We build grounds machines and sell them through dealers to road authorities, orchards and hire firms.
They want a tracked, remote-controlled mower for steep banks, where nobody should walk or ride.

1. Volume is 300 a year. Materials and labour together should stay under 4,500 euros.
2. It cuts 800 mm wide. The operator sets the cutting height by remote control, from 30 mm or lower to 130 mm or higher.
3. It mows 30 degree slopes all day and climbs 45 degree ones for 15 minutes at a time.
4. It reaches at least 4 km/h on level ground.
5. It works 1.5 hours without a stop for energy. The sites have no mains.
6. Ready to work, it weighs no more than 300 kg. To fit our trailer and pass under branches, it is at most 1,400 mm long, 1,400 mm wide and 800 mm high.
7. It runs on the rubber track our dealers stock: 150 mm wide, 41 links of 60 mm, with drive pockets between two rows of guide lugs.
8. Its electrical system is 24 V, to suit our chargers and lamps.
9. A stop button on the machine, or a lost radio signal, stops tracks and cutter. The cutter stands still within 5 seconds. Blade tips go no faster than 96.5 m/s.
10. Loose stones must not wreck the cutter. Wet grass, rain and dust are normal.
11. A mechanic changes tracks, blades and belts with hand tools.
12. We are a welding and sheet-metal shop. Our press brake folds up to 1.25 m, and we pay for a mould only above 2,000 pieces a year.

**Design reasoning**

**What the bank demands**

1. **Load cases.** I size the drive at the 300 kg limit, with rolling loss at 0.1 of the load on the ground. Eleven 60 mm links round a sprocket give a pitch radius of 11 × 60 / 2π = 105 mm. Each sprocket then needs 300 × 9.81 × (sin 30° + 0.1 cos 30°) × 0.105 / 2 = 91 N m at 30 degrees. At 45 degrees it needs 120 N m.

**Energy and layout**

2. **Petrol for cutting, electricity for driving.** A cutter engine of 28 N m at 2,250 rpm gives 6.6 kW. Run from batteries for 1.5 hours, that is 9.9 kWh, or twenty-one 12 V, 40 Ah lead batteries at 11 kg: 231 kg. So a 452 cc engine turns the cutter and belt-drives a 1,500 W alternator. Two such batteries in series supply the track motors and cover the peaks. Lithium would be lighter, and the mass limit may yet call for it, but the cost target favours lead.

3. **Deck between the tracks.** An 800 mm rotor ahead of tracks over a metre long would break the 1,400 mm length limit. Between them, the 850 mm wide deck leaves 23 mm to each track and 7 mm to the wheels' hub screws. The price is that the tracks roll on grass beside the cut.

4. **Raised sprockets.** A gearbox on the rear wheel's axis would lie in the path of the lowered deck. I put the sprocket at 327 mm height, which makes the track a triangle. The deck's top steps down 19 mm at the rear, so even the edge of its shoulder passes 6 mm under the gearbox at the highest cut.

**Driving and holding on 45 degrees**

5. **Motor and gearbox.** An 800 W servo motor gives 5.1 N m. Through a 25:1 worm gearbox at 78 % that is 99 N m, against 91 at 30 degrees. The controller allows 140 N m for short climbs; the gearbox is rated at 130. An in-line planetary gearbox would waste less, but its motor would run into the batteries and their floor. The worm lets the motor stand upright in the rear corner, and costs less.

6. **Brake.** Holding 300 kg at 45 degrees takes 98 N m a side after rolling loss, or 98 / 25 = 3.9 N m at the motor. The spring brake holds 4 N m, and worm friction helps. That is too little in reserve: without the rolling loss it takes 109 / 25 = 4.4 N m. Each motor needs a stronger brake, its size to be worked out for a stop while running down 45 degrees, which also strains the gearbox. Only 1.7 mm is free above the present one, so the lid over it must be raised to suit.

7. **Shaft.** The gearbox centres in an 8 mm S355 plate, which a folded cheek closes to a box. A housing carries a second bearing close to the sprocket, leaving 36.5 mm of overhang. With 2 kN of track preload and 1.3 kN of drive pull, bending is 3,300 × 36.5 / 1,534 = 79 MPa in a 25 mm shaft of 42CrMo4. If a stone drives the tensioner to its stop, the spring's 8.6 kN raises that to 236 MPa; quenched and tempered, this steel yields at 750.

**Keeping the track on**

8. **Wheels.** Four stations a side carry a wheel on each side of the guide lugs. That makes 2,400 end wheels and 2,400 middle wheels a year, so both justify a mould. Glass-filled PBT keeps its bearing seats true in wet grass. Each wheel has two sealed 6204 bearings.

9. **Tensioner.** A 221 N/mm die spring, pressed 9 mm, pushes the front wheels forward with 2 kN. They can yield 30 mm to a stone. A screw in a slot catches the slider after 20 mm if the track comes off.

**Raising a deck that carries its engine**

10. **Cranks, not corner jacks.** Four upright actuators would have to keep in step. On each side I couple two bell cranks with a bar, and one 2,500 N actuator pushes it. A gas spring carries part of the weight. Half the deck weighs 440 N; near the lowest cut the cranks' poor angle would raise the actuator's load to an estimated 1.9 kN, but the gas spring takes about half of that.

11. **Guide posts.** Two 20 mm posts of 42CrMo4 take the push of obstacles on the deck. Both tracks can pull 2 × 140 / 0.105 = 2.7 kN; I allow 2.9. On one post at the lowest cut, 2,900 × 156 / 785 = 576 MPa. That rules out mild steel. The bushes bear on short lands, so the deck can roll over a bump. At 4 degrees its sides, 200 mm below the bushes, shift 200 × sin 4° = 14 mm, so the 7 mm to the hub screws must grow, with flatter screws and caps or a narrower deck.

**Cutting among stones**

12. **Swinging blades.** A rigid bar passes every blow to the crankshaft. Two blades on pivots 280 mm from the centre swing back instead. Each pulls 0.39 kg × 0.34 m × (236 rad/s)² = 7.4 kN, so its bush has a spigot pressed into the carrier and the bolt isn't sheared. The engine is governed at 2,250 rpm, which gives 94 m/s at 400 mm radius.

13. **Stopping.** A clutch with a 15 N m spring brake stops the cutter's 0.19 kg m² in 0.19 × 236 / 15 = 3 s. The stop button or a lost signal drops the relays: the contactor opens, the brakes close, and lift and engine stop.

**Frame, body and wiring**

14. **Frame.** Sawn square tube and laser-cut plates suit a welding shop at 300 a year. Two 50 × 30 × 4 struts a side carry each track beam. The deck's shell is one 4 mm S355 sheet with folds up to 937 mm long, inside the brake's limit. Body panels are 1.5 mm DC01.

15. **Cables and fuel hose.** Deck cables are clamped on the cross member and hang in loops for the whole lift. The fuel hose hangs in a loop too. A bulkhead sheds spilt petrol forward, away from the electrics. There it lands on the deck with the hot engine, so the filler needs a spill tray, drained clear of engine, alternator and exhaust. The deck fills the width between the tracks, so the drain's way past the lift and over the deck's edge is to be worked out.

**Making**

- Tube: sawn, drilled in jigs, welded, powder-coated.
- Plates and panels: laser-cut, folded where needed.
- Pins, axles, bushes, posts: turned.
- Wheels: injection-moulded, bearing seats bored.
- Sprockets: 600 a year, sand-cast in ductile iron, then machined at the hub.
- Bought: engine, alternator, clutch, motors, gearboxes, actuators, tracks, springs, bearings, electrics.

**Assembly and service**

1. Weld and coat the frame; fit the tensioners and inner wheels.
2. Fit geared motors, shafts and sprockets. Lay on the track with its spring slack, add the outer wheels, then tension it.
3. Build the deck with engine, clutch and cutter; raise it from below.
4. Pin the cranks and hangers; fit actuators and gas springs.
5. Fit batteries, electrics, tank and wiring, then the panels.

A track comes off after its outer wheels. For the blades, two bolts release the carrier; each blade's bolt then comes out, and its pressed bush is driven out with a drift. The link belt opens without moving the engine.

**Check against the brief**

1. Cost: not costed; parts and hours must be added up against the 4,500 euros before release. Lead batteries, worm gearboxes, stock tube and folded sheet serve it.
2. Cut: height met, 20 to 150 mm against 30 and 130. The width isn't met yet: it is 800 mm with the blades straight out, but their wings' weight turns them about 11 degrees, and the cutting corners then sweep about 789 mm. The blade must be rebalanced.
3. Slopes: torque not yet shown. With a guessed rolling loss, 91 of 99 N m at 30 degrees and 120 of the gearbox's 130 at 45 leave under a tenth. The pull is to be measured, turns included, and the drive enlarged if it falls short. Grip, the engine's oil supply at these angles and the 15 minutes of motor heating are to be tested. The margin against tipping is thin: nose up, I estimate 47 degrees at the highest cut. The controller must therefore limit acceleration to 0.3 m/s², which isn't in the model yet, and steep climbs belong with the deck low. A tilt sensor on the control board sees to that: at 35 degrees, clear of the 30 it mows, it halts the tracks until the board has run the lift down for 20 s, longer than the 75 / 5 = 15 s of its stroke. Above that angle the deck can't be raised again. That isn't enough: 45 degrees isn't met until the nose has ballast. The ballast is to be worked out together with the brakes, as a harder stop tips the machine sooner, for an emergency stop while backing down 45 degrees; with the stronger brakes, the spill tray and 5 kg of fuel it may add 300 − 274 = 26 kg at most.
4. Speed: met, 4.75 km/h at 120 rpm against 4.
5. Running time: to be tested. 7.1 l at 0.74 kg/l and an assumed 0.35 kg/kWh gives 2.3 hours at 6.6 kW. The batteries' charge is to be tested too: a steady 30 degree climb at 2.4 km/h takes about 1.5 kW at the motors' shafts, all that the alternator gives.
6. Mass: not yet shown. My sum of the parts is 274 kg before fuel, ballast and the other additions, so the first machine must be weighed with them all. Size: met, about 1,190 × 1,227 × 696 mm of 1,400 × 1,400 × 800.
7. Track: met, 150 mm wide with 41 links of 60 mm.
8. 24 V: met, with two 12 V batteries in series.
9. Stops: the cutter's is met by calculation, 3 s; the tracks' isn't met on 45 degrees until the stronger brakes are in. Both are to be tested. Tip speed: not safely met. A swung blade's wing reaches 280 + 129 = 409 mm, which at 2,250 rpm gives 96.3 of 96.5 m/s. The wing must be trimmed or the governor set lower; that it never lets the tips pass the limit is to be tested.
10. Stones and weather: swinging blades and sealed bearings serve this; to be tested.
11. Service: met for tracks and belt; to be tested for the blades, because of their pressed bushes.
12. Shop limits: met, folds of 937 mm against 1,250 and 2,400 wheels per mould against 2,000.

Four more weak spots stay open. A stump hit at full speed can still bend the guide posts, which need a stop on the frame to share the blow. The rear strut's weld, at an estimated 110 MPa, is the one to inspect; its fatigue life is to be calculated. The two actuators have no cross shaft, so a nut on each levels the deck; a cut-out must stop both if one fails. And 140 N m exceeds the gearbox's rating for short spells, so the controller's limit must drop to 130.

The model that follows still has the 4 N m brakes under an unraised lid, and neither ballast nor spill tray. No machine goes to a dealer before stronger brakes, ballast, tray and the other changes named above are all in.

design.py (build123d, millimetres) builds the pieces and their assembly, and ends with product, the parts list, where each made piece names the folder of its shop programs. Its other words: bodies: what moves as one, the first standing still; joins: how the copies of a body hold; joints: a tree, each at 0 in the pose drawn; stops: copies that meet at the end of a range; loops: pins that close a linkage; couples: gears, screws, belts and cables; rolls: how it runs on the floor; springs: their two ends; cables: drawn only; order: each copy with the way it comes from, and how far; show: about six seconds of the product at work; along: threaded on before the wire is fixed; yearly: how many are made in a year; spec: the ratings, loads, sizes and flows of such a product; drives: what moves each axis; tools: tool points with their payload. Part 1 of 4:

FILE: design.py
"""Tracked remote-controlled slope mower, 800 mm cut. The nose points to -x; x = 0 lies about midway between the end wheels."""
import math
from collections import defaultdict
from contextlib import contextmanager
from functools import cache
from typing import NamedTuple

from build123d import *


def sin(a):
    return math.sin(math.radians(a))


def cos(a):
    return math.cos(math.radians(a))


def tan(a):
    return math.tan(math.radians(a))


UP = (Align.CENTER, Align.CENTER, Align.MIN)
DOWN = (Align.CENTER, Align.CENTER, Align.MAX)
SIDES = (-1, 1)  # left, right

# ---------------------------------------------------------------- frame and body
HALF = 418  # half the frame's width
NOSE_X, PEAK_X, TAIL_X = -508, 40, 556
BASE_Z, EAVE_Z = 325, 564
FRONT_SLOPE, REAR_SLOPE, NOSE_SWEEP = 13.5, 11, 7
RAIL, POST, TUBE_WALL, RAIL_WALL = 40, 30, 2, 3
PANEL, PLATE = 1.5, 4
MID_POST_X, BAY_X = 185, 230  # the electrics bay begins at BAY_X
POST_GUSSET_X, POST_GUSSET_Z, POST_GUSSET_R = (140, 197), (BASE_Z + 8, 442), 30
SUB_RAIL_X = (-256, -76)
RAIL_Y, POST_Y, INSIDE_Y = HALF - RAIL / 2, HALF - POST / 2, HALF - POST
RAIL_TOP = BASE_Z + RAIL
PEAK_Z = EAVE_Z + (PEAK_X - NOSE_X) * tan(FRONT_SLOPE)
PEAK_MITRE = (FRONT_SLOPE + REAR_SLOPE) / 2
APEX_X = NOSE_X - INSIDE_Y * tan(NOSE_SWEEP)
FRONT_ROOF = Pos(NOSE_X, 0, EAVE_Z) * Rot(0, -FRONT_SLOPE, 0)
REAR_ROOF = Pos(PEAK_X, 0, PEAK_Z) * Rot(0, REAR_SLOPE, 0)
FRONT_ROOF_L, REAR_ROOF_L = (PEAK_X - NOSE_X) / cos(FRONT_SLOPE), (TAIL_X - PEAK_X) / cos(REAR_SLOPE)
REAR_POST_X = TAIL_X - POST / 2
PILOT, SCREW_HOLE = 3.8, 5.5  # for 4.8 tapping screws
BONNET_SCREWS = (50, 167, 284, 401)  # up the front roof
SIDE_SCREWS = (65, 208, 351)  # down the rear roof
SIDE_SCREWS_Z, POST_SCREW_Z = (472, 578), 368
REAR_SCREWS_Z = (350, 450, 550)
BONNET_END, BONNET_BAY, BONNET_LIP, BONNET_FLANGE = 428, 333, 6, 30
BONNET_SLOTS, BONNET_SLOT_AT, BONNET_SLOT_W = ((0, 156), (131, 94), (214, 60)), 100, 9  # middle and length of each, from the centre out
NOSE_SETBACK = 3
LAMP_W, LAMP_H, LAMP_AT, LAMP_Z, LAMP_STUDS = 160, 42, 270, 476, 184
SIDE_PANEL_Z = 392
SIDE_PANEL_EDGE = ((54, 691), (172, 550), (204, SIDE_PANEL_Z))  # the arc at the window
FAN_X, FAN_Z, FAN_S, FAN_T, FAN_P = 472, 478, 92, 25, 82.5
VENTS, VENT_PITCH, VENT_L, VENT_W = 7, 14, 100, 7
HATCH_X, HATCH_Z, HATCH_HOLES, HATCH_HOLE = 310, 538, 89, 26
SPARE_HOLE = (386, 575, 8)
SOCKET_X, SOCKET_Z, SWITCH_HOLE = 316, 500, 22.3
STOP_AT, METER_AT, AERIAL_AT = ((y, 525) for y in (0, -135, 135))  # y, z on the rear panel
ROOF_TUBES = (POST / 2 + 2, REAR_ROOF_L - POST - 10)  # down the rear roof
LID_Z, KEY_AT = 610, (430, 212)  # the top is open over the tank; a flat lid closes the electrics bay
LID_HALF, LID_LIP, LID_SCREWS_Y = INSIDE_Y - 2, 15, (-300, 0, 300)
STRUT_X, STRUT_SLOPE, STRUT_LEG, STRUT_W, STRUT_WALL = (-180, 110), 50, 100, 50, 4
BRACE_AT = 315  # a tube under the bonnet's free edge
FLOOR_T, FLOOR_NOTCH_X, FLOOR_NOTCH_Y = 4, (246, 446), 260  # the geared motors rise through its notches
FLOOR_Z = BASE_Z + FLOOR_T

# ---------------------------------------------------------------- running gear
TRACK_Y, TRACK_W, TRACK_LINKS, TRACK_BELT, TREAD_H = 523, 150, 41, (13, 17), 13  # the belt is thicker in the middle
TRACK_IN = TRACK_BELT[1] + TREAD_H  # the wheels run at this height
TRACK_CORD = 5  # from the inner face to the pitch line
END_R, MID_R = 95, 75
STATIONS = ((-412, TRACK_IN + END_R), (-70, TRACK_IN + MID_R), (223, TRACK_IN + MID_R), (432, TRACK_IN + END_R + 5))
SPROCKET_X, SPROCKET_Z, SPROCKET_R, SPROCKET_TIP, SPROCKET_TEETH = 323, 327, 100, 109, 11
SPROCKET_W, SPROCKET_WEB, SPROCKET_HUB, SPROCKET_HUB_Z, SPROCKET_TURN = 16, 10, 56, (-20, 14), 20
BEAM_W, BEAM_Z, FRONT_BEAM_H, REAR_BEAM_H = 50, 80, 60, 100
BEAM_X = (-315, 96, 468)  # front end, step, rear end
BEAM_TOP = BEAM_Z + FRONT_BEAM_H
SLIDER_X, SLIDER_W, SLIDER_H, SLIDER_TRAVEL = (-392, -125), 40, 50, 30
SLOT_W, SLOT_L, SLOT_R = 22, 207, 6  # in the front beam's top, under the spring box
CATCH_X, CATCH_SLOT, CATCH_W, CATCH_NUT = -290, (-328, -265), 12, 8  # a screw under the beam catches the slider 20 ahead of its place if the track comes off
BOX_X, BOX, BOX_END_T, SPRING_Z = (-260, -150), 40, 6, 161
TENSION_SPRING_L, TENSION_BLOCK_L = 118, 40
AXLE_D, SLEEVE_D, AXLE_SHOULDER, AXLE_THREAD = 20, 28, 44, 20  # a bright h9 axle for 6204 bearings draws out of a welded sleeve
BEARING_W, BEARING_D, WHEEL_SPACER = 14, 47, 4
WHEEL_HUB = 2 * BEARING_W + WHEEL_SPACER
WHEEL_RIM_Z, WHEEL_WALL, WHEEL_RIBS = (-10, 20), 4, 12
AXLE_HALF = AXLE_SHOULDER + WHEEL_HUB - 0.5
CAP_D, CAP_T, CAP_BOSS = 55, 3, 1.5
DRIVE_PCD, DRIVE_PILOT, GEARBOX_W, GEARBOX_HUB, GEARBOX_R = 95, 80, 106, 112, 72  # a size 63 worm gearbox: 80 h8 spigots, as long as its hollow shaft
DRIVE_PLATE_T, DRIVE_PLATE_Z, DRIVE_PLATE_REAR, GUSSET_Y, GUSSET_Z = 8, (240, 404), 465, 225, 270
CHEEK_T, CHEEK_HOLE = 3, 114  # a folded cheek makes a box of each drive plate
WORM_X, MOTOR_Z, MOTOR_S, MOTOR_L, MOTOR_BOLTS, MOTOR_PILOT, RATIO = 63, 95, 110, 150, 92, 95, 25
BRAKE_D, BRAKE_L = 87, 36.3
DRIVE_Y = HALF - RAIL + DRIVE_PLATE_T  # the drive plate's outer face
GEARBOX_Y, SPIGOT_L = HALF - RAIL - GEARBOX_W / 2, (GEARBOX_HUB - GEARBOX_W) / 2
HOUSING_L, HOUSING_D, HOUSING_FLANGE, DRIVE_BEARING_AT, DRIVE_BEARING_W = 113, 110, 10, 93, 15  # out from the drive plate
SHAFT_D, SHAFT_COLLAR, SHAFT_FLOAT = 25, 30, 0.8  # the gearbox's hollow shaft floats between the collar and a circlip
SPROCKET_AT, COLLAR_FROM = TRACK_Y - DRIVE_Y, SPIGOT_L - DRIVE_PLATE_T + SHAFT_FLOAT
CLIP_AT = COLLAR_FROM - GEARBOX_HUB - 2 * SHAFT_FLOAT
SHAFT_START, SHAFT_END = CLIP_AT - 4.2, SPROCKET_AT + SPROCKET_HUB_Z[1] - 0.5
KEY_FLOOR = SHAFT_D / 2 - 4
SHAFT_GROOVE = (23.9, CLIP_AT - 1.3, CLIP_AT)  # for a DIN 471 circlip
SHAFT_KEYS = ((GEARBOX_Y - DRIVE_Y, 70), (SPROCKET_AT - 4, 28))  # middle and length of the 8 x 7 keys

# ---------------------------------------------------------------- lift
LIFT_Y, PIVOT_X, PIVOT_Z = 358, (-370, 60), 391
CRANK_TOP, CRANK_END, CRANK_R, CRANK_T, CRANK_GAP = (12, 82), (110, 0), 12, 5, 10
CRANK_HUB_D, CRANK_HUB_L, BUSH_D = 22, 39, 14
PIN_D, PIN_HOLE, PIN_WASHER_T, PIN_PLAY = 11.95, 12.3, 2.5, 0.8
CLIP_GROOVE = (10, 1.3)  # for a DIN 6799 E-clip
DECK_PIN = (45, -115)  # from a crank's pivot
HANGER_L, HANGER_T, HANGER_HOLE = math.dist(CRANK_END, DECK_PIN), 8, 12.6  # loose enough for the deck to roll 4 degrees over a bump
LUG_L, LUG_H, LUG_PIN, LUG_STUD, LUG_Y = 88, 41, 15, 58, (381, 414.5)
BAR_W, BAR_H, BAR_OVER, BAR_PIN_AT = 50, 30, 14, 11
BAR_X = [x + CRANK_TOP[0] for x in PIVOT_X]
BAR_Z = PIVOT_Z + CRANK_TOP[1]
BAR_TOP = BAR_Z - BAR_PIN_AT + BAR_H
TRUNNION_X, TRUNNION_Z, TRUNNION_D, TRUNNION_LUG_Y = -99, 530, 20, 19
ACTUATOR_X, ACTUATOR_Z = MID_POST_X, 530
ACTUATOR_L = ACTUATOR_X - TRUNNION_X
BOSS_D, BOSS_L, BOSS_SEAT = 20, HALF - LIFT_Y - 10, 20  # welded through both walls of the post
FLOAT_SPRING_L = 66
GAS_FOOT, GAS_HEAD = (PIVOT_X[1] - LUG_STUD, PIVOT_Z), (-266, 480)
GUIDE_X, GUIDE_Y, GUIDE_D, GUIDE_BUSH_D = -100, 305, 20, 30
GUIDE_PLAY, GUIDE_LAND, GUIDE_MOUTH = 1.5, 12, 25  # each bush bears on a short land and flares to both ends, so its post can lean 5 degrees
POST_SOCKET_D, POST_SOCKET_FLOOR = 40, 8
CUT_HEIGHT, CUT_RANGE = 130, (20, 150)
LIFT_RANGE, ROD_RANGE = [h - CUT_HEIGHT for h in CUT_RANGE], [-58.6, 16]  # the actuator's end switches stop it here, before the deck meets its stops

# ---------------------------------------------------------------- deck; its origin is on the crankshaft, at its top face
ENGINE_X, DECK_Z = -90, 245
DECK = Pos(ENGINE_X, 0, DECK_Z)
DECK_HALF, DECK_FLAT, DECK_DEEP, DECK_SHOULDER, DECK_REAR = 425, 335, 128, 40, 505
DECK_FOLD = (DECK_HALF - DECK_FLAT) * tan(DECK_SHOULDER)
LIP_X, LIP_MIDDLE, LIP_CORNER, LIP_SWEEP, LIP_T = -484, 108, 318, 14, 3
LIP_SIDE_X = LIP_X + (LIP_CORNER - LIP_MIDDLE) * tan(LIP_SWEEP)
LIP_TOP, LIP_BOTTOM, SKIRT_T, STRIP_T = 33, -4, 4, 3
SKIRT_BOLTS = ((0, 17), (150, 17), (286, 17), (386, -26))  # y, z
SKIRT_SLITS, SLIT_Z = (0, LIP_MIDDLE, 213, LIP_CORNER), -12
REAR_BOLTS, REAR_BOLT_Z, REAR_WALL_Z = [120 * k for k in range(-3, 4)], -66, -82
REAR_OPENING = 280  # half the gap behind the flap; beside it the wall goes down as far as the sides
STEP_X, STEP_Y = 330, 354  # over the rotor's rear edge the top steps down under the gearboxes
STEP_HALF, STEP_DROP = STEP_Y - PLATE * sin(DECK_SHOULDER), (STEP_Y - DECK_FLAT) * tan(DECK_SHOULDER) + PLATE * cos(DECK_SHOULDER)
RIB_AT, RIB_H = 147, 50  # ribs under the top frame the engine's bolts and brace the post sockets
SEAT_W, SEAT_H, SEAT_Y = 60, 40, 405
STANDOFF_D, STANDOFF_H = 25, 40
ENGINE_BC, BELT_ANGLE, BELT_C, BELT_Z = 254, -60, 247, 20
ENGINE_BOLTS = [(ENGINE_BC / 2 * cos(a), ENGINE_BC / 2 * sin(a)) for a in range(BELT_ANGLE + 45, BELT_ANGLE + 405, 90)]
ALTERNATOR = Rot(0, 0, BELT_ANGLE) * Pos(BELT_C, 0, 0)
ALTERNATOR_EARS = 85
ALTERNATOR_BOLTS = [tuple((ALTERNATOR * Pos(0, s * ALTERNATOR_EARS)).position)[:2] for s in SIDES]
PULLEY_D, SMALL_PULLEY_D, PULLEY_Z = 140, 71, (5, 33)  # pitch diameters, section A
CRANKSHAFT_D, CRANKSHAFT_KEY, CRANKSHAFT_END = 25.4, 6.35, -70
CUT_WIDTH, BLADE_PIVOT, BLADE_W, BLADE_T, CARRIER_T = 800, 280, 60, 5, 8
BLADE_Z = CUT_HEIGHT - DECK_Z
BLADE_BUSH_D, BLADE_BUSH_L, BLADE_BUSH_FLANGE, BLADE_BUSH_FLANGE_D, BLADE_SPIGOT = 24, BLADE_T + 0.5, 3, 40, 18
CARRIER_Z = BLADE_Z + BLADE_BUSH_L
HUB_Z, HUB_PILOT, HUB_BOLTS, HUB_THREAD = CARRIER_Z + CARRIER_T, 40, 31, 18  # the clutch's output flange
CLUTCH_R, CLUTCH_SEAT, CLUTCH_TAB_T, CLUTCH_LEAD_HOLE = 75, CRANKSHAFT_END - 6, 3, 12.3
CLUTCH_FLOAT = 3  # the tab's play below the deck: it rides loose on its stud, so the field's bearing isn't strained
CLUTCH_STUD, CLUTCH_LEAD = ((r * cos(a), r * sin(a)) for r, a in ((105, 120), (140, 220)))
EXHAUST, PIPE_D, PIPE_WALL, PIPE_R = (-325, 128, 60), 30, 1.5, 60  # a tail pipe leads the exhaust down under the deck
PIPE_LAP, PIPE_END = 30, -25
BLADE_TIP = math.sqrt((CUT_WIDTH / 2) ** 2 - (BLADE_W / 2) ** 2) - BLADE_PIVOT
BLADE_SWING = [-181, 107]  # until its wing meets the carrier
BLADE_BEVEL, BLADE_LAND, WING_ANGLE, WING_R = 30, 0.8, 25, 13

# ---------------------------------------------------------------- tank and electrics
TANK_X, TANK_Z, TANK_L, TANK_W, TANK_H = 179, 470, 194, 286, 140
TANK_BOLTS = [(x, y) for x in (-40, 50) for y in (-60, 60)]
BRIDGE_HALF, BRIDGE_T = 95, 4
BATTERY_X, BATTERY_Y, BATTERY_L, BATTERY_W, BATTERY_H = 368, 207, 222, 106, 172
STRAP_BOLT, STRAP_W, STRAP_T, STRAP_FOOT = BATTERY_L / 2 + 15.5, 40, 2, 35
PAD_T = 4  # 6 mm foam, squeezed by a third
HOSE_DROP = 115  # the fuel hose's loop below the tap passes under the engine's cowl at the lowest cut
CONDUIT_D, HEAVY_D, CLIP_DROP, CLIP_T = 10, 8, 24, 1.2
# Where each cable to the deck is clamped on the cross member: x, y and its diameter
DECK_CLAMPS = {"starter": (201, 125, HEAVY_D), "alternator": (219, 112, HEAVY_D), "earth": (219, -112, HEAVY_D), "ignition": (201, -125, CONDUIT_D)}
# The bulkhead between tank and electrics: its section, from the floor toward the lid
BULKHEAD = ((246, FLOOR_Z), (246, 440), (289, 462))
BULKHEAD_HALF, BULKHEAD_FOOT, BULKHEAD_TOP, BULKHEAD_HOLE, BULKHEAD_HOLE_AT = 151, 15, 24, 32, (118.5, 371)
BULKHEAD_FEET = [(BULKHEAD[0][0] - 8.5, s * 138) for s in SIDES]
BULKHEAD_SCREWS = [(BULKHEAD[2][0] + 14, s * 110, LID_Z) for s in SIDES]
BOARD_L, BOARD_W, BOARD_T, BOARD_Z = 132, 92, 1.6, 12
BOARD_HOLES = [(x, y) for x in (-60, 60) for y in (-40, 40)]
BOARD = Pos(461, -60, FLOOR_Z) * Rot(0, 0, 90)
COVER_X, COVER_HALF, COVER_H, COVER_FOOT = (-70, 47), BOARD_W / 2 + 2, 39, 14  # it leaves the board's plug free
COVER_SCREWS = [(sum(COVER_X) / 2, s * (COVER_HALF + PANEL + 8.5)) for s in SIDES]
# Units on the bay's floor: place, and their M4 screws
ON_FLOOR = {
    "Motor controller": (Pos(311, 0, FLOOR_Z), [(x, y) for x in (-45, 45) for y in (-90, 90)]),
    "Circuit breaker": (Pos(462, 56, FLOOR_Z), [(-49, 0), (49, 0)]),
    "Contactor": (Pos(462, 116, FLOOR_Z), [(-34, 0), (34, 0)]),
    "Starter solenoid": (Pos(375, 123, FLOOR_Z), [(-30, 0), (30, 0)]),
    "Receiver": (Pos(345, -123, FLOOR_Z), [(-32, 0), (32, 0)]),
    "Earth bar": (Pos(515, -240, FLOOR_Z) * Rot(0, 0, 90), [(-66, 0), (66, 0)]),
    "Plus bar": (Pos(515, 240, FLOOR_Z) * Rot(0, 0, 90), [(-66, 0), (66, 0)]),
}
BUS_STUDS, BUS_PITCH = 6, 19
# The board has one keyed and latching 2 x 12 Mini-Fit socket, so no lead can be plugged in wrongly. The pins of each lead
SOCKET_AT, SOCKET_PITCH, SOCKET_ROWS, SOCKET_H = 57, 4.2, 5.5, 13
LEAD_PINS = {"supply": (1, 13), "earth": (2, 14), "left actuator": (3, 4), "right actuator": (15, 16), "stop button": (5, 17), "lamps": (6, 18), "fans and voltmeter": (7, 19),
             "engine": (8, 20), "solenoid": (9,), "contactor": (21,), "receiver": (10, 11, 12), "controller": (22, 23, 24)}
SOCKET_PINS = {n + 1: (SOCKET_AT + SOCKET_ROWS * (n // 12 - 0.5), SOCKET_PITCH * (n % 12 - 5.5)) for n in range(24)}


def roof(x):
    """Height of the frame's top at x."""
    return PEAK_Z - (PEAK_X - x) * tan(FRONT_SLOPE) if x < PEAK_X else PEAK_Z - (x - PEAK_X) * tan(REAR_SLOPE)


def face_to(point, way, x=None):
    """A place with its z axis along way."""
    return Plane(origin=point, z_dir=way, x_dir=x or ((0, 1, 0) if abs(Vector(way).normalized().X) > 0.9 else (1, 0, 0))).location


def outline(points, radius=0):
    """A polygon; radius rounds all corners, or is a list with one for each."""
    radii = radius if isinstance(radius, (list, tuple)) else [radius] * len(points)
    shape = Face(Wire.make_polygon([(x, y, 0) for x, y in points]))
    for (x, y), r in zip(points, radii):
        if r:
            shape = shape.fillet_2d(r, [min(shape.vertices(), key=lambda v: math.hypot(v.X - x, v.Y - y))])
    return shape if shape.normal_at().Z > 0 else -shape


def folded(points, t, r):
    """The section of a bent sheet: its thickness t lies to the left of the points, and each bend has the inside radius r."""
    p = [Vector(*q) for q in points]
    ways = [(b - a).normalized() for a, b in zip(p, p[1:])]
    left = [Vector(-w.Y, w.X) for w in ways]
    across = [left[0], *((a + b) / (1 + a.dot(b)) for a, b in zip(left, left[1:])), left[-1]]
    turns = [a.cross(b).Z > 0 for a, b in zip(ways, ways[1:])]
    far = [((q + n * t).X, (q + n * t).Y) for q, n in zip(p, across)]
    return outline([*points, *far[::-1]], [0, *(r + t * k for k in turns), 0, 0, *(r + t * (not k) for k in turns[::-1]), 0])


def turned(points, radius=0):
    """A solid of revolution about z, from (radius, z) points."""
    return Solid.revolve(Plane.XZ * outline(points, radius), 360, Axis.Z)


# ================================================================ sawn pieces
class Cut(NamedTuple):
    """A length of stock along x, w wide and h high. An end is (mitre, bevel); a hole is (mouth, way, diameter, depth)."""
    w: float
    h: float
    wall: float
    length: float
    start: tuple = (0, 0)
    end: tuple = (0, 0)
    holes: tuple = ()


def across(x, z, d, w):
    return (x, -w / 2, z), (0, 1, 0), d, w


def sawn(cut):
    with BuildPart() as piece:
        with BuildSketch(Plane.YZ.offset(-cut.w - cut.h)):
            if cut.wall:
                RectangleRounded(cut.w, cut.h, 1.5 * cut.wall)
                RectangleRounded(cut.w - 2 * cut.wall, cut.h - 2 * cut.wall, 0.5 * cut.wall, mode=Mode.SUBTRACT)
            else:
                Rectangle(cut.w, cut.h)
        extrude(amount=cut.length + 2 * (cut.w + cut.h))
        for x, (mitre, bevel), keep in ((0, cut.start, Keep.TOP), (cut.length, cut.end, Keep.BOTTOM)):
            split(bisect_by=Plane((x, 0, 0), z_dir=(1, -tan(mitre), -tan(bevel))), keep=keep)
        for mouth, way, d, depth in cut.holes:
            with Locations(face_to(mouth, way)):
                Cylinder(d / 2, depth, align=UP, mode=Mode.SUBTRACT)
    return piece.part


FRONT_RAIL_FROM = POST / cos(FRONT_SLOPE) - POST / 2 * tan(FRONT_SLOPE)  # along the roof, where its middle line begins
REAR_RAIL_FROM = POST / 2 * tan(PEAK_MITRE)
STRUT_KNEE_Y = TRACK_Y - BEAM_W / 2 - POST / 2
STRUT_MITRE = (90 - STRUT_SLOPE) / 2
STRUT_DROP = (STRUT_KNEE_Y - RAIL_Y) * tan(STRUT_SLOPE)
GUIDE_ARM_L = HALF - RAIL - GUIDE_Y + 25
SEAT_FOOT = DECK_FLAT + SEAT_H / 2 / tan(DECK_SHOULDER)

SIDE_RAIL = Cut(RAIL, RAIL, RAIL_WALL, BAY_X - NOSE_X - POST)
SUB_RAIL = Cut(RAIL, RAIL, RAIL_WALL, SUB_RAIL_X[1] - SUB_RAIL_X[0])
CLAMP_SCREWS = [(x, y + math.copysign(CLIP_DROP, y)) for x, y, _ in DECK_CLAMPS.values()]
CROSS_MEMBER = Cut(RAIL, RAIL, RAIL_WALL, 2 * (HALF - RAIL), holes=tuple(((y + HALF - RAIL, BAY_X - RAIL / 2 - x, RAIL / 2), (0, 0, -1), 4, RAIL_WALL) for x, y in CLAMP_SCREWS))  # tapped M4
REAR_MEMBER = Cut(POST, RAIL, TUBE_WALL, 2 * INSIDE_Y)
ROOF_TUBE = Cut(POST, POST, TUBE_WALL, 2 * INSIDE_Y)
LID_TUBE = ROOF_TUBE._replace(holes=tuple(((INSIDE_Y + y, 0, POST / 2), (0, 0, -1), PILOT, TUBE_WALL) for y in LID_SCREWS_Y))
NOSE_RAIL = Cut(POST, RAIL, TUBE_WALL, INSIDE_Y / cos(NOSE_SWEEP), (-NOSE_SWEEP, 0), (-NOSE_SWEEP, 0))
FRONT_POST = Cut(POST, POST, TUBE_WALL, roof(NOSE_X + POST / 2) - BASE_Z - 1, end=(0, -FRONT_SLOPE), holes=(across(POST_SCREW_Z - BASE_Z, -6, PILOT, POST),))
MID_POST = Cut(POST, POST, TUBE_WALL, roof(MID_POST_X) - POST / cos(REAR_SLOPE) - RAIL_TOP, end=(0, REAR_SLOPE), holes=(across(ACTUATOR_Z - RAIL_TOP, 0, BOSS_D, POST),))
REAR_POST = Cut(POST, POST, TUBE_WALL, roof(REAR_POST_X) - BASE_Z, end=(0, REAR_SLOPE), holes=(
    *(across(z - BASE_Z, 0, PILOT, POST) for z in SIDE_SCREWS_Z),
    *(((z - BASE_Z, 0, -POST / 2), (0, 0, 1), PILOT, TUBE_WALL) for z in REAR_SCREWS_Z)))
FRONT_ROOF_RAIL = Cut(POST, POST, TUBE_WALL, FRONT_ROOF_L - FRONT_RAIL_FROM - REAR_RAIL_FROM, (0, FRONT_SLOPE), (0, PEAK_MITRE),
                      tuple(across(s - FRONT_RAIL_FROM, 0, PILOT, POST) for s in BONNET_SCREWS))
REAR_ROOF_RAIL = Cut(POST, POST, TUBE_WALL, REAR_ROOF_L - POST / cos(REAR_SLOPE) + POST / 2 * tan(REAR_SLOPE) - REAR_RAIL_FROM, (0, -PEAK_MITRE), (0, -REAR_SLOPE),
                     tuple(across(s - REAR_RAIL_FROM, 0, PILOT, POST) for s in SIDE_SCREWS))
STRUT = Cut(STRUT_W, POST, STRUT_WALL, STRUT_DROP / sin(STRUT_SLOPE), (0, -STRUT_MITRE), (0, -2 * STRUT_MITRE))
LEG = Cut(STRUT_W, POST, STRUT_WALL, STRUT_LEG, end=(0, STRUT_MITRE))
GUIDE_ARM = Cut(RAIL, RAIL, RAIL_WALL, GUIDE_ARM_L, holes=(((HALF - RAIL - GUIDE_Y, 0, RAIL / 2), (0, 0, -1), GUIDE_BUSH_D, RAIL),))
FRONT_BEAM = Cut(BEAM_W, FRONT_BEAM_H, 4, BEAM_X[1] - BEAM_X[0], holes=(across(STATIONS[1][0] - BEAM_X[0], STATIONS[1][1] - BEAM_Z - FRONT_BEAM_H / 2, SLEEVE_D, BEAM_W),))
CATCH_HOLE = ((CATCH_X - BEAM_X[0], 0, -FRONT_BEAM_H / 2), (0, 0, 1), 12.5, FRONT_BEAM.wall)  # for a DIN 929 weld nut's spigot
REAR_BEAM = Cut(BEAM_W, REAR_BEAM_H, 3, BEAM_X[2] - BEAM_X[1] - PLATE, holes=tuple(across(x - BEAM_X[1] - PLATE, z - BEAM_Z - REAR_BEAM_H / 2, SLEEVE_D, BEAM_W) for x, z in STATIONS[2:]))
SLIDER = Cut(SLIDER_W, SLIDER_H, 3, SLIDER_X[1] - SLIDER_X[0])
SPRING_BOX = Cut(BOX, BOX, 3, BOX_X[1] - BOX_X[0] - 2 * BOX_END_T)
TENSION_BLOCK = Cut(BOX, BOX, 0, TENSION_BLOCK_L, holes=(((0, 0, SPRING_Z - BEAM_TOP - BOX / 2), (1, 0, 0), 16, TENSION_BLOCK_L),))  # tapped M16
HANGER_SEAT = Cut(SEAT_W, SEAT_H, 3, SEAT_Y - SEAT_FOOT, start=(0, DECK_SHOULDER - 90))


def make_side_rail():
    return sawn(SIDE_RAIL)


def make_sub_rail():
    return sawn(SUB_RAIL)


def make_cross_member():
    return sawn(CROSS_MEMBER)


def make_rear_member():
    return sawn(REAR_MEMBER)


def make_roof_tube():
    return sawn(ROOF_TUBE)


def make_lid_tube():
    return sawn(LID_TUBE)


def make_nose_rail():
    return sawn(NOSE_RAIL)


def make_front_post():
    return sawn(FRONT_POST)


def make_mid_post():
    return sawn(MID_POST)


def make_rear_post():
    return sawn(REAR_POST)


def make_front_roof_rail():
    return sawn(FRONT_ROOF_RAIL)


def make_rear_roof_rail():
    return sawn(REAR_ROOF_RAIL)


def make_strut():
    return sawn(STRUT)


def make_strut_leg():
    return sawn(LEG)


def make_guide_arm():
    return sawn(GUIDE_ARM)


def make_front_beam():
    with BuildPart() as beam:
        add(sawn(FRONT_BEAM._replace(holes=(*FRONT_BEAM.holes, CATCH_HOLE))))
        with BuildSketch(Plane.XY.offset(FRONT_BEAM_H / 2)):  # the spring box's tongues run here
            RectangleRounded(2 * SLOT_L, SLOT_W, SLOT_R)
        extrude(amount=-FRONT_BEAM.wall, mode=Mode.SUBTRACT)
    return beam.part


def make_rear_beam():
    return sawn(REAR_BEAM)


def make_slider():
    with BuildPart() as slider:
        add(sawn(SLIDER))
        with BuildSketch(Plane.XY.offset(-SLIDER_H / 2)):  # the catch screw's tip runs here
            with Locations((sum(CATCH_SLOT) / 2 - SLIDER_X[0], 0)):
                SlotOverall(CATCH_SLOT[1] - CATCH_SLOT[0], CATCH_W)
        extrude(amount=SLIDER.wall, mode=Mode.SUBTRACT)
    return slider.part


def make_spring_box():
    return sawn(SPRING_BOX)


def make_tension_block():
    return sawn(TENSION_BLOCK)


def make_hanger_seat():
    return sawn(HANGER_SEAT)


BAR_L = BAR_X[1] - BAR_X[0] + 2 * BAR_OVER
BAR_HOLES = (*(across(x, BAR_H - BAR_PIN_AT, 12.2, BAR_W) for x in (BAR_OVER, BAR_L - BAR_OVER)),
             *(across(x - BAR_X[0] + BAR_OVER, BAR_TOP - GAS_HEAD[1], 6.5, BAR_W) for x in (GAS_HEAD[0], sum(BAR_X) - GAS_HEAD[0])))


def make_coupling_bar():  # lying on its back
    with BuildPart() as bar:
        with BuildSketch(Plane.YZ):
            Rectangle(BAR_W, BAR_H, align=(Align.CENTER, Align.MIN))
            with Locations((0, PLATE)):
                Rectangle(BAR_W - 2 * PLATE, BAR_H, align=(Align.CENTER, Align.MIN), mode=Mode.SUBTRACT)
        extrude(amount=BAR_L)
        for mouth, way, d, depth in BAR_HOLES:
            with Locations(face_to(mouth, way)):
                Cylinder(d / 2, depth, align=UP, mode=Mode.SUBTRACT)
    return bar.part


# ================================================================ flat plates; those that stand upright lie about the xz plane
def plate(shape, t, holes=()):
    """shape, t thick, with holes (x, y, diameter)."""
    with BuildPart() as piece:
        with BuildSketch(Plane.XZ):
            add(shape)
            for x, y, d in holes:
                with Locations((x, y)):
                    Circle(d / 2, mode=Mode.SUBTRACT)
        extrude(amount=t / 2, both=True)
    return piece.part


def round_hull(circles):
    """The outline round circles (x, y, radius) that are listed anticlockwise."""
    edges, normals = [], []
    for (x0, y0, r0), (x1, y1, r1) in zip(circles, circles[1:] + circles[:1]):
        normals.append(math.degrees(math.atan2(y1 - y0, x1 - x0) - math.acos((r0 - r1) / math.hypot(x1 - x0, y1 - y0))))
    for k, (x, y, r) in enumerate(circles):
        a, b = normals[k - 1], normals[k - 1] + (normals[k] - normals[k - 1]) % 360
        x1, y1, r1 = circles[(k + 1) % len(circles)]
        rim = [(x + r * cos(t), y + r * sin(t)) for t in (a, (a + b) / 2, b)]
        edges += [Edge.make_three_point_arc(*rim), Edge.make_line(rim[2], (x1 + r1 * cos(b), y1 + r1 * sin(b)))]
    return Face(Wire(edges))


DRIVE_BOLTS = [(DRIVE_PCD / 2 * cos(a), DRIVE_PCD / 2 * sin(a)) for a in range(45, 360, 90)]


def make_drive_plate(stock=0):  # about the sprocket's axis; its H7 bore centres the gearbox from one side and the bearing housing from the other
    front, knee, rear = (x - SPROCKET_X for x in (BAY_X, DRIVE_PLATE_REAR, TAIL_X - POST))
    low, high, base, top = (z - SPROCKET_Z for z in (*DRIVE_PLATE_Z, BASE_Z, RAIL_TOP))
    shape = outline([(front, low), (knee, low), (knee, base), (rear, base), (rear, top), (-front + 10, high), (front, high)], [0, 15, 10, 0, 0, 15, 0])
    return plate(shape, DRIVE_PLATE_T, [(0, 0, DRIVE_PILOT - 2 * stock), *((x, y, 9) for x, y in DRIVE_BOLTS)])


def make_drive_gusset():  # from the frame's side inward; it clears the deck's shoulder at the highest cut
    wide, low, high = HALF - GUSSET_Y, DRIVE_PLATE_Z[0] - BASE_Z, GUSSET_Z - BASE_Z
    return plate(outline([(0, 0), (0, low), (42, low), (42 + (high - low) / tan(DECK_SHOULDER), high), (wide, high), (wide, 0)], [0, 0, 10, 10, 15, 0]), PLATE)


def make_post_gusset():  # about its lower front corner
    wide, high = (b - a for a, b in (POST_GUSSET_X, POST_GUSSET_Z))
    return plate(outline([(0, 0), (wide, 0), (wide, high), (0, high)], [3, 3, 3, POST_GUSSET_R]), PLATE)


def make_beam_cap():
    return plate(RectangleRounded(BEAM_W, REAR_BEAM_H, 4.5), PLATE)


def make_fork_plate():  # about the front axle
    rear, middle = BEAM_X[0] - SLIDER_TRAVEL - STATIONS[0][0], BEAM_Z + FRONT_BEAM_H / 2 - STATIONS[0][1]
    shape = outline([(-26, -30), (25, middle - 20), (rear, middle - 20), (rear, middle + 20), (25, 26), (-26, 26)], [20, 5, 2, 2, 10, 20])
    return plate(shape, CRANK_T, [(0, 0, SLEEVE_D + 0.3)])


def box_end():  # about the spring's axis, with a tongue that reaches the slider
    foot, b, w = BEAM_Z + (FRONT_BEAM_H + SLIDER_H) / 2 - SPRING_Z, BOX / 2, SLOT_W / 2 - 1
    return outline([(-w, foot), (w, foot), (w, -b), (b, -b), (b, b), (-b, b), (-b, -b), (-w, -b)], [0, 0, 0.5, 4, 4, 4, 4, 0.5])


def make_box_front():
    return plate(box_end(), BOX_END_T)


def make_spring_seat():
    return plate(box_end(), BOX_END_T, [(0, 0, 17)])


def make_pivot_lug():  # about the pivot
    foot = RAIL_TOP - PIVOT_Z
    shape = outline([(-LUG_PIN, foot), (LUG_L - LUG_PIN, foot), (LUG_L - LUG_PIN, foot + LUG_H), (-LUG_PIN, foot + LUG_H)], [0, 0, 12, 12])
    return plate(shape, PLATE, [(0, 0, PIN_HOLE), (LUG_STUD, 0, 6.5)])


def make_crank_plate():  # about the pivot
    with BuildSketch() as shape:
        add(round_hull([(0, 0, 15), (*CRANK_END, CRANK_R), (*CRANK_TOP, 14.5)]))
        add(outline([(9.5, 7), (82, 7), (18.5, 62)], 6), mode=Mode.SUBTRACT)
    return plate(shape.sketch, CRANK_T, [(0, 0, CRANK_HUB_D + 0.3), (*CRANK_TOP, CRANK_HUB_D + 0.3), (*CRANK_END, PIN_HOLE)])


def make_hanger():
    return plate(Pos(HANGER_L / 2, 0) * SlotCenterToCenter(HANGER_L, 26), HANGER_T, [(0, 0, HANGER_HOLE), (HANGER_L, 0, HANGER_HOLE)])


def make_deck_lug():  # about its pin
    foot = DECK_Z - PIVOT_Z - DECK_PIN[1]
    return plate(outline([(-23, foot), (23, foot), (11, 14), (-11, 14)], [0, 0, 12, 12]), CRANK_T, [(0, 0, PIN_HOLE)])


def make_trunnion_lug():  # about the trunnion
    foot = BAR_TOP - TRUNNION_Z
    return plate(outline([(-21, foot), (21, foot), (21, 18), (-21, 18)], [0, 0, 15, 15]), PLATE, [(0, 0, TRUNNION_D + 0.5)])


FLOOR_MIDDLE = (BAY_X + TAIL_X - POST) / 2
FLOOR_SCREWS = [*ON_FLOOR.values(), (BOARD, BOARD_HOLES + COVER_SCREWS), (Pos(), BULKHEAD_FEET)]
FLOOR_TAPS = [tuple((place * Pos(*p)).position - Vector(FLOOR_MIDDLE, 0))[:2] for place, screws in FLOOR_SCREWS for p in screws]


def make_floor():
    with BuildPart() as floor:
        with BuildSketch():
            Rectangle(TAIL_X - POST - BAY_X, 2 * (HALF - RAIL))
            with Locations((sum(FLOOR_NOTCH_X) / 2 - FLOOR_MIDDLE, 0)), GridLocations(0, 2 * HALF, 1, 2):
                RectangleRounded(FLOOR_NOTCH_X[1] - FLOOR_NOTCH_X[0], 2 * (HALF - FLOOR_NOTCH_Y), 5, mode=Mode.SUBTRACT)
            with Locations((BATTERY_X - FLOOR_MIDDLE, 0)), GridLocations(2 * STRAP_BOLT, 2 * BATTERY_Y, 2, 2):
                Circle(3.3, mode=Mode.SUBTRACT)
            with Locations(*FLOOR_TAPS):
                Circle(2, mode=Mode.SUBTRACT)  # tapped M4
        extrude(amount=FLOOR_T)
    return floor.part


def make_side_panel():
    posts = [(REAR_POST_X, z) for z in SIDE_SCREWS_Z]
    rail = [(p.X, p.Z) for p in ((REAR_ROOF * Pos(s, 0, -POST / 2)).position for s in SIDE_SCREWS)]
    with BuildSketch() as shape:
        with BuildLine():
            ThreePointArc(*SIDE_PANEL_EDGE)
            Polyline(SIDE_PANEL_EDGE[2], (TAIL_X, SIDE_PANEL_Z), (TAIL_X, roof(TAIL_X)), (SIDE_PANEL_EDGE[0][0], roof(SIDE_PANEL_EDGE[0][0])), SIDE_PANEL_EDGE[0])
        make_face()
        with Locations((FAN_X, FAN_Z)):
            with GridLocations(0, VENT_PITCH, 1, VENTS - 2):
                SlotOverall(VENT_L, VENT_W, mode=Mode.SUBTRACT)
            with GridLocations(0, VENT_PITCH * (VENTS - 1), 1, 2):
                SlotOverall(VENT_L - 30, VENT_W, mode=Mode.SUBTRACT)  # shorter, between the fan's studs
        with BuildSketch(mode=Mode.PRIVATE) as slit:  # a knock-out, held by three bridges
            hatch = [(-HATCH_HOLES / 2, 0, 20), (HATCH_HOLES / 2, 0, 20), (22, 17, 20), (-22, 17, 20)]
            add(round_hull([(x, y, r + 1.5) for x, y, r in hatch]))
            add(round_hull(hatch), mode=Mode.SUBTRACT)
            with Locations((0, -20), (-18, 37), (18, 37)):
                Rectangle(4, 10, mode=Mode.SUBTRACT)
        add(Pos(HATCH_X, HATCH_Z + 1) * slit.sketch, mode=Mode.SUBTRACT)
    holes = [*((x, z, SCREW_HOLE) for x, z in posts + rail), (SOCKET_X, SOCKET_Z, SWITCH_HOLE), SPARE_HOLE, *((HATCH_X + s * HATCH_HOLES / 2, HATCH_Z + 1, HATCH_HOLE) for s in SIDES)]
    return plate(Pos(-FAN_X, -FAN_Z) * shape.sketch, PANEL, [(x - FAN_X, z - FAN_Z, d) for x, z, d in holes])  # about the fan


def make_rear_panel():
    with BuildSketch() as shape:
        RectangleRounded(2 * HALF, roof(TAIL_X) - BASE_Z - 0.5, 2, align=(Align.CENTER, Align.MIN))
        with Locations((-270, 150), (270, 150)), GridLocations(90, 14, 2, 8):
            SlotOverall(75, 6, mode=Mode.SUBTRACT)
    holes = [*((s * POST_Y, z, SCREW_HOLE) for s in SIDES for z in REAR_SCREWS_Z), *((*p, SWITCH_HOLE) for p in (STOP_AT, METER_AT)), (*AERIAL_AT, 12.3)]
    return plate(shape.sketch, PANEL, [(y, z - BASE_Z, d) for y, z, d in holes])


def under_shoulder(z):
    """Half the width under the deck's shoulders at the height z, less a gap for the weld."""
    return DECK_FLAT - PLATE * tan(DECK_SHOULDER / 2) - (z + PLATE + 0.3) / tan(DECK_SHOULDER)


def mirrored(half):
    return [*half, *((-y, z) for y, z in half[::-1])]


def make_deck_wall():
    half, top, low = DECK_HALF - PLATE, -STEP_DROP - PLATE, REAR_WALL_Z - 12
    fold = top - (half - under_shoulder(top)) * tan(DECK_SHOULDER)
    side = [(REAR_OPENING, low), (REAR_OPENING + low + DECK_DEEP, -DECK_DEEP), (half, -DECK_DEEP), (half, fold), (under_shoulder(top), top)]
    return plate(outline(mirrored(side), [6, 6, 0, 6, 6, 6, 6, 0, 6, 6]), PLATE, [(y, REAR_BOLT_Z, 9) for y in REAR_BOLTS])


def make_cross_rib():
    low = -PLATE - RIB_H
    return plate(outline(mirrored([(under_shoulder(low), low), (under_shoulder(-PLATE - 0.3) - 0.4, -PLATE)]), [2, 6, 6, 2]), PLATE)


def make_long_rib():
    return plate(Pos(0, -PLATE) * Rectangle(2 * RIB_AT - PLATE, RIB_H, align=(Align.CENTER, Align.MAX)), PLATE)


def make_rear_flap():
    top = REAR_BOLT_Z + 15
    side = [(DECK_HALF, -DECK_DEEP), (DECK_HALF, -DECK_FOLD), (DECK_FLAT - top / tan(DECK_SHOULDER), top)]
    return plate(outline(mirrored(side), 4), SKIRT_T, [(y, REAR_BOLT_Z, 9) for y in REAR_BOLTS])


def make_flap_strip():
    return plate(Pos(0, REAR_BOLT_Z) * RectangleRounded(780, 30, 4), STRIP_T, [(y, REAR_BOLT_Z, 9) for y in REAR_BOLTS])


CARRIER_HOLES = [(s * x, d) for x, d in ((HUB_BOLTS, 10.5), (BLADE_PIVOT, BLADE_SPIGOT)) for s in SIDES]  # the outer two are reamed


def make_blade_carrier():
    with BuildPart() as carrier:
        with BuildSketch():
            add(round_hull([(-BLADE_PIVOT, 0, 28), (0, -1, 44), (BLADE_PIVOT, 0, 28), (0, 1, 44)]))
            Circle(HUB_PILOT / 2 + 0.15, mode=Mode.SUBTRACT)
            for x, d in CARRIER_HOLES:
                with Locations((x, 0)):
                    Circle(d / 2, mode=Mode.SUBTRACT)
        extrude(amount=CARRIER_T)
    return carrier.part


# ================================================================ bent sheets
LID_SCREWS = [*(REAR_ROOF * Pos(ROOF_TUBES[1], y, PANEL) for y in LID_SCREWS_Y), *(Pos(x, y, z + PANEL) for x, y, z in BULKHEAD_SCREWS)]
KEY = Pos(*KEY_AT, LID_Z + PANEL)


def make_bonnet():  # in the front roof's plane
    tip = -(INSIDE_Y * tan(NOSE_SWEEP) + BONNET_LIP) / cos(FRONT_SLOPE)
    side, r = HALF + PANEL, 1.5
    with BuildPart() as bonnet:
        with BuildSketch(Plane.YZ.offset(tip)):
            add(folded([(side, -BONNET_FLANGE), (side, PANEL), (-side, PANEL), (-side, -BONNET_FLANGE)], PANEL, r))
        extrude(amount=BONNET_END - tip)
        with BuildSketch(Plane.XY.offset(PANEL)):
            for s in SIDES:  # the V over the nose
                add(outline([(tip, 0), (-BONNET_LIP, s * INSIDE_Y), (-BONNET_LIP, s * (side + 1)), (tip - 1, s * (side + 1))]))
            with BuildLine():  # the bay over the engine
                ThreePointArc((BONNET_END, -INSIDE_Y), (BONNET_BAY, 0), (BONNET_END, INSIDE_Y))
                Line((BONNET_END, INSIDE_Y), (BONNET_END, -INSIDE_Y))
            make_face()
            for y, length in BONNET_SLOTS:
                with Locations(*[(BONNET_SLOT_AT, s * y) for s in SIDES if y or s > 0]):
                    RectangleRounded(BONNET_SLOT_W, length, 2)
            with Locations((BONNET_SLOT_AT - 23, 0)):
                RectangleRounded(BONNET_SLOT_W, 90, 2)
            add(outline([(26, -28), (-18, -12), (-24, 0), (-18, 12), (26, 28), (26, 16), (-6, 0), (26, -16)], 1))  # a chevron vent
        extrude(amount=-BONNET_FLANGE - PANEL, mode=Mode.SUBTRACT)
        with BuildSketch(Plane.XZ):
            with Locations(*[(s, -POST / 2) for s in BONNET_SCREWS]):
                Circle(SCREW_HOLE / 2)
        extrude(amount=side, both=True, mode=Mode.SUBTRACT)
    return bonnet.part


def make_bay_lid():  # its lips hang over the bulkhead and the rear panel
    front, knee, end = BULKHEAD[2][0] - 2, PEAK_X + (PEAK_Z - LID_Z) / tan(REAR_SLOPE), TAIL_X + PANEL + 1
    with BuildPart() as lid:
        with BuildSketch(Plane.XZ):
            add(folded([(front, LID_Z - LID_LIP), (front, LID_Z), (knee, LID_Z), (end, roof(end)), (end, roof(end) - LID_LIP)], PANEL, 1.5))
        extrude(amount=LID_HALF, both=True)
        with Locations(KEY):
            Hole(SWITCH_HOLE / 2, PANEL)
        with Locations(*LID_SCREWS):
            Hole(SCREW_HOLE / 2, PANEL)
    return lid.part


def make_bulkhead():  # spilt petrol runs off it forward, away from the electrics
    (x0, z0), _, (x1, _) = BULKHEAD
    with BuildPart() as sheet:
        with BuildSketch(Plane.XZ):
            add(folded([(x0 - BULKHEAD_FOOT, z0), *((x + PANEL, z) for x, z in BULKHEAD), *((x, LID_Z - PANEL) for x in (x1 + PANEL, x1 + BULKHEAD_TOP))], PANEL, 1.5))
        extrude(amount=BULKHEAD_HALF, both=True)
        with Locations((x0, 0, z0)):  # between its feet it passes the tank bridge
            Box(3 * BULKHEAD_FOOT, 2 * BRIDGE_HALF + 10, 2 * PANEL, align=UP, mode=Mode.SUBTRACT)
        with Locations(*[face_to((x0, s * BULKHEAD_HOLE_AT[0], BULKHEAD_HOLE_AT[1]), (-1, 0, 0)) for s in SIDES]):
            Hole(BULKHEAD_HOLE / 2, PANEL)
        with Locations(*[(*p, z0 + PANEL) for p in BULKHEAD_FEET]):
            Hole(2.25, PANEL)
        with Locations(*BULKHEAD_SCREWS):
            Hole(PILOT / 2, PANEL)
    return sheet.part


def make_board_cover():
    (x0, x1), y, top = COVER_X, COVER_HALF + PANEL, COVER_H + PANEL
    with BuildPart() as cover:
        with BuildSketch(Plane.YZ.offset(x0 + 2 * PANEL)):
            add(folded(mirrored([(-y - COVER_FOOT, 0), (-COVER_HALF, 0), (-COVER_HALF, COVER_H)]), PANEL, 1.5))
        extrude(amount=x1 - x0 - 4 * PANEL)
        with BuildSketch(Plane.XZ):  # its two ends, one of them over the board
            add(folded([(x1, BOARD_Z + BOARD_T + 2), (x1, top), (x0, top), (x0, 1)], PANEL, 1.5))
        extrude(amount=COVER_HALF - 2 * PANEL, both=True)
        with Locations(*[(*p, PANEL) for p in COVER_SCREWS]):
            Hole(2.25, PANEL)
    return cover.part


def make_drive_cheek():  # about the sprocket's axis, on the drive plate's outer face
    (low, high), out = (z - SPROCKET_Z for z in DRIVE_PLATE_Z), HALF - DRIVE_Y
    with BuildPart() as cheek:
        with BuildSketch(Plane.YZ):
            add(folded([(0, low), (out, low), (out, high), (0, high)], CHEEK_T, CHEEK_T))
        extrude(amount=SPROCKET_X - BAY_X, both=True)
        with Locations(face_to((0, out, 0), (0, 1, 0))):
            Hole(CHEEK_HOLE / 2, CHEEK_T)
    return cheek.part


def make_deck_step():
    half = STEP_HALF - 0.1
    with BuildPart() as sheet:
        with BuildSketch(Plane.XZ):
            add(folded([(STEP_X, 0), (STEP_X, -STEP_DROP - PLATE), (DECK_REAR, -STEP_DROP - PLATE)], PLATE, PLATE))
        extrude(amount=half, both=True)
        with BuildSketch(Plane.YZ):  # its corners follow the shoulders
            for s in SIDES:
                add(outline([(s * DECK_FLAT, 0), (s * half, 0), (s * half, (DECK_FLAT - half) * tan(DECK_SHOULDER))]))
        extrude(amount=DECK_REAR, mode=Mode.SUBTRACT)
    return sheet.part

def nose_face(side):
    """On the nose panel's front at the apex: x across, y up, z out."""
    return Plane((0, 0, 0), x_dir=(-side * sin(NOSE_SWEEP), -cos(NOSE_SWEEP), 0), z_dir=(-cos(NOSE_SWEEP), side * sin(NOSE_SWEEP), 0))


NOSE = Pos(APEX_X + NOSE_SETBACK, 0, RAIL_TOP)


def make_nose_panel():
    half = INSIDE_Y - 0.1
    back, long = half * tan(NOSE_SWEEP), half / cos(NOSE_SWEEP)
    low, high = (roof(APEX_X + NOSE_SETBACK + x) - RAIL_TOP - 0.3 for x in (0, back))
    with BuildPart() as nose:
        with BuildSketch():
            add(folded([(back, half), (0, 0), (back, -half)], PANEL, 1.5))
        extrude(amount=high)
        for side in SIDES:
            with BuildSketch(nose_face(side).offset(1)):
                add(outline([(0, low), (-side * (long + 1), high), (-side * (long + 1), high + 1), (0, high + 1)]))
                with Locations((-side * LAMP_AT, LAMP_Z - RAIL_TOP)):
                    RectangleRounded(LAMP_W + 1, LAMP_H + 1, 3)
            extrude(amount=-4, mode=Mode.SUBTRACT)
        with Locations((0, 0, low - 0.1)):
            Box(10, 1, 20, align=UP, mode=Mode.SUBTRACT)
    return nose.part


def make_tank_bridge():  # under the tank's middle
    foot, on = RAIL_TOP - TANK_Z, BAY_X - RAIL / 2 - TANK_X
    with BuildPart() as bridge:
        with BuildSketch(Plane.YZ.offset(-55)):
            add(folded([(BRIDGE_HALF, foot), (BRIDGE_HALF, 0), (-BRIDGE_HALF, 0), (-BRIDGE_HALF, foot)], BRIDGE_T, BRIDGE_T))
        extrude(amount=120)
        with BuildSketch(Plane.XZ):
            add(outline([(-55, -25), (on - 16, foot), (-55, foot)]))
            add(outline([(65, -25), (65, foot), (on + 16, foot)]))
        extrude(amount=BRIDGE_HALF, both=True, mode=Mode.SUBTRACT)
        with Locations(*TANK_BOLTS):
            Hole(3.3, BRIDGE_T)
    return bridge.part


def make_battery_strap():
    x, y, top = BATTERY_L / 2 + PAD_T, BATTERY_W / 2 + PAD_T, BATTERY_H + PAD_T
    with BuildPart() as strap:
        with BuildSketch(Plane.XZ):
            add(folded([(-STRAP_BOLT - 10, STRAP_FOOT), (-x, STRAP_FOOT), (-x, top), (x, top), (x, STRAP_FOOT), (STRAP_BOLT + 10, STRAP_FOOT)], STRAP_T, 2))
        extrude(amount=STRAP_W / 2, both=True)
        with BuildSketch(Plane.YZ):  # two hooks keep the battery from sliding out sideways
            add(folded([(-y, top - 20), (-y, top), (y, top), (y, top - 20)], STRAP_T, 2))
        extrude(amount=STRAP_W / 2, both=True)
        with Locations((0, 0, STRAP_FOOT + STRAP_T)), GridLocations(2 * STRAP_BOLT, 0, 2, 1):
            Hole(3.3, STRAP_T)
    return strap.part


def make_deck():
    half = [(DECK_HALF, -DECK_DEEP), (DECK_HALF, -DECK_FOLD), (DECK_FLAT, 0)]
    with BuildPart() as deck:
        with BuildSketch(Plane.YZ.offset(LIP_X)):
            add(folded([*half, *((-y, z) for y, z in half[::-1])], PLATE, PLATE + 1))
        extrude(amount=DECK_REAR - LIP_X)
        with BuildSketch():
            for s in SIDES:  # the front edge follows the lip
                add(outline([(LIP_X, s * LIP_MIDDLE), (LIP_SIDE_X, s * LIP_CORNER), (LIP_SIDE_X, s * (DECK_HALF + 1)), (LIP_X - 1, s * (DECK_HALF + 1))]))
        extrude(amount=-DECK_DEEP, mode=Mode.SUBTRACT)
        with BuildSketch(Plane.YZ.offset(STEP_X)):  # the step is let in here
            add(outline(mirrored([(STEP_HALF - sin(DECK_SHOULDER), -STEP_DROP - cos(DECK_SHOULDER)), (STEP_HALF + 30 * sin(DECK_SHOULDER), 30 * cos(DECK_SHOULDER) - STEP_DROP)])))
        extrude(amount=DECK_REAR, mode=Mode.SUBTRACT)
        Hole(24, PLATE)  # the clutch's sleeve passes here
        with Locations(*ENGINE_BOLTS, *ALTERNATOR_BOLTS):
            Hole(5.5, PLATE)
        with Locations(*[(GUIDE_X - ENGINE_X, s * GUIDE_Y) for s in SIDES]):
            Hole(POST_SOCKET_D / 2 + 0.2, PLATE)
        with Locations(CLUTCH_LEAD):
            Hole(CLUTCH_LEAD_HOLE / 2, PLATE)
        with Locations((EXHAUST[0] - PIPE_R, EXHAUST[1])):
            Hole(PIPE_D / 2 + 2, PLATE)
    return deck.part


def lip_face(y, z, out):
    """A place on the deck's faceted front, out in front of the deck's edge: y up, z out."""
    side, swept = math.copysign(1, y), LIP_MIDDLE < abs(y) < LIP_CORNER
    x = LIP_X + (min(max(abs(y), LIP_MIDDLE), LIP_CORNER) - LIP_MIDDLE) * tan(LIP_SWEEP)
    a = side * LIP_SWEEP * swept
    return Plane((x, y, z), x_dir=(-sin(a), -cos(a), 0), z_dir=(-cos(a), sin(a), 0)).offset(out).location


SKIRT_BOLT_AT = [(s * y, z) for y, z in SKIRT_BOLTS for s in SIDES if y or s > 0]


def lip_layer(out, t, bottom=None):
    """One layer of the deck's front, from out to out + t before its edge: a band along the deck's section, or a sheet down to bottom."""
    shift = out * tan(LIP_SWEEP / 2)
    plan = [(LIP_SIDE_X - out, -DECK_HALF), (LIP_SIDE_X - out, -LIP_CORNER - shift), (LIP_X - out, -LIP_MIDDLE - shift)]
    shoulder = [(DECK_FLAT + 3, LIP_TOP), (DECK_HALF, LIP_TOP - (DECK_HALF - DECK_FLAT - 3) * tan(DECK_SHOULDER))]
    under = [(DECK_HALF, bottom)] if bottom else [(DECK_HALF, -DECK_FOLD - 10), (DECK_HALF - 3, -DECK_FOLD - 10), (DECK_FLAT - 3, LIP_BOTTOM)]
    half = shoulder + under
    with BuildPart() as layer:
        with BuildSketch(Plane.XY.offset(-DECK_DEEP)):
            add(folded([*plan, *((x, -y) for x, y in plan[::-1])], t, 4))
        extrude(amount=DECK_DEEP + LIP_TOP)
        with BuildSketch(Plane.YZ):
            add(outline([*half, *((-y, z) for y, z in half[::-1])]))
        extrude(amount=2 * LIP_X, mode=Mode.INTERSECT)
        with Locations(*[lip_face(y, z, out + t / 2) for y, z in SKIRT_BOLT_AT]):
            Cylinder(4.5, 2 * t, mode=Mode.SUBTRACT)
    return layer.part


def make_deck_lip():
    return lip_layer(0, LIP_T)


def make_skirt():
    with BuildPart() as skirt:
        add(lip_layer(LIP_T, SKIRT_T, -DECK_DEEP))
        with Locations(*[lip_face(s * (y - 9 * (y == LIP_MIDDLE) - 9 * (y == LIP_CORNER)), SLIT_Z, LIP_T + SKIRT_T / 2) for y in SKIRT_SLITS for s in SIDES if y or s > 0]):
            Cylinder(4.5, 2 * SKIRT_T, mode=Mode.SUBTRACT)
            Box(SKIRT_T, DECK_DEEP, 2 * SKIRT_T, align=(Align.CENTER, Align.MAX, Align.CENTER), mode=Mode.SUBTRACT)
    return skirt.part


def make_skirt_strip():
    return lip_layer(LIP_T + SKIRT_T, STRIP_T)


def blade_blank():
    root, half = -BLADE_W / 2, BLADE_W / 2
    with BuildPart() as blade:
        with BuildSketch():
            add(outline([(root, -half), (BLADE_TIP, -half), (BLADE_TIP, half), (root, half)], [20, 0, 0, 20]))
            Circle(BLADE_BUSH_D / 2 + 0.25, mode=Mode.SUBTRACT)
        extrude(amount=BLADE_T)
        with BuildSketch(Plane.YZ.offset(BLADE_TIP - 65)):  # the wing, which lifts the grass
            add(folded([(half, 0), (half + 8, 0), (half + 8 + 28 * cos(WING_ANGLE), 28 * sin(WING_ANGLE))], BLADE_T, WING_R))
        extrude(amount=58)
    return blade.part


def make_blade():
    with BuildPart() as blade:
        add(blade_blank())
        with BuildSketch(Plane.YZ):  # the cutting edge
            add(outline([(-BLADE_W / 2, BLADE_LAND), (-BLADE_W / 2 + BLADE_T / tan(BLADE_BEVEL), BLADE_LAND + BLADE_T), (-BLADE_W / 2, BLADE_LAND + BLADE_T)]))
        extrude(amount=BLADE_TIP, both=True, mode=Mode.SUBTRACT)
    return blade.part


# ================================================================ turned pieces, about z
def lathe_part(outside, bore=0, lead_in=0.5, taps=()):
    """outside: (radius, z) from the lower end up; a bore right through; taps: (z of the mouth, way, diameter, depth of thread)."""
    low, high = outside[0][1], outside[-1][1]
    inside = [(bore / 2 + lead_in, high), (bore / 2, high - lead_in), (bore / 2, low + lead_in), (bore / 2 + lead_in, low)] if bore else [(0, high), (0, low)]
    with BuildPart() as piece:
        with BuildSketch(Plane.XZ):
            add(outline([*outside, *inside]))
        revolve(axis=Axis.Z)
        for z, way, d, depth in taps:
            core, deep = (d - PITCH[d]) / 2, depth + 4 * PITCH[d]
            add(turned([(0, z), (d / 2, z), (d / 2, z + way * depth), (core, z + way * depth), (core, z + way * deep), (0, z + way * (deep + core / tan(59)))]), mode=Mode.SUBTRACT)
    return piece.part


def steps(*lengths, edge=0.5):
    """The outside of a stepped piece, from (diameter, from, to), with its two ends chamfered."""
    points = [(d / 2, z) for d, a, b in lengths for z in (a, b)]
    (r0, z0), (r1, z1) = points[0], points[-1]
    return [(r0 - edge, z0), (r0, z0 + edge), *points[1:-1], (r1, z1 - edge), (r1 - edge, z1)]
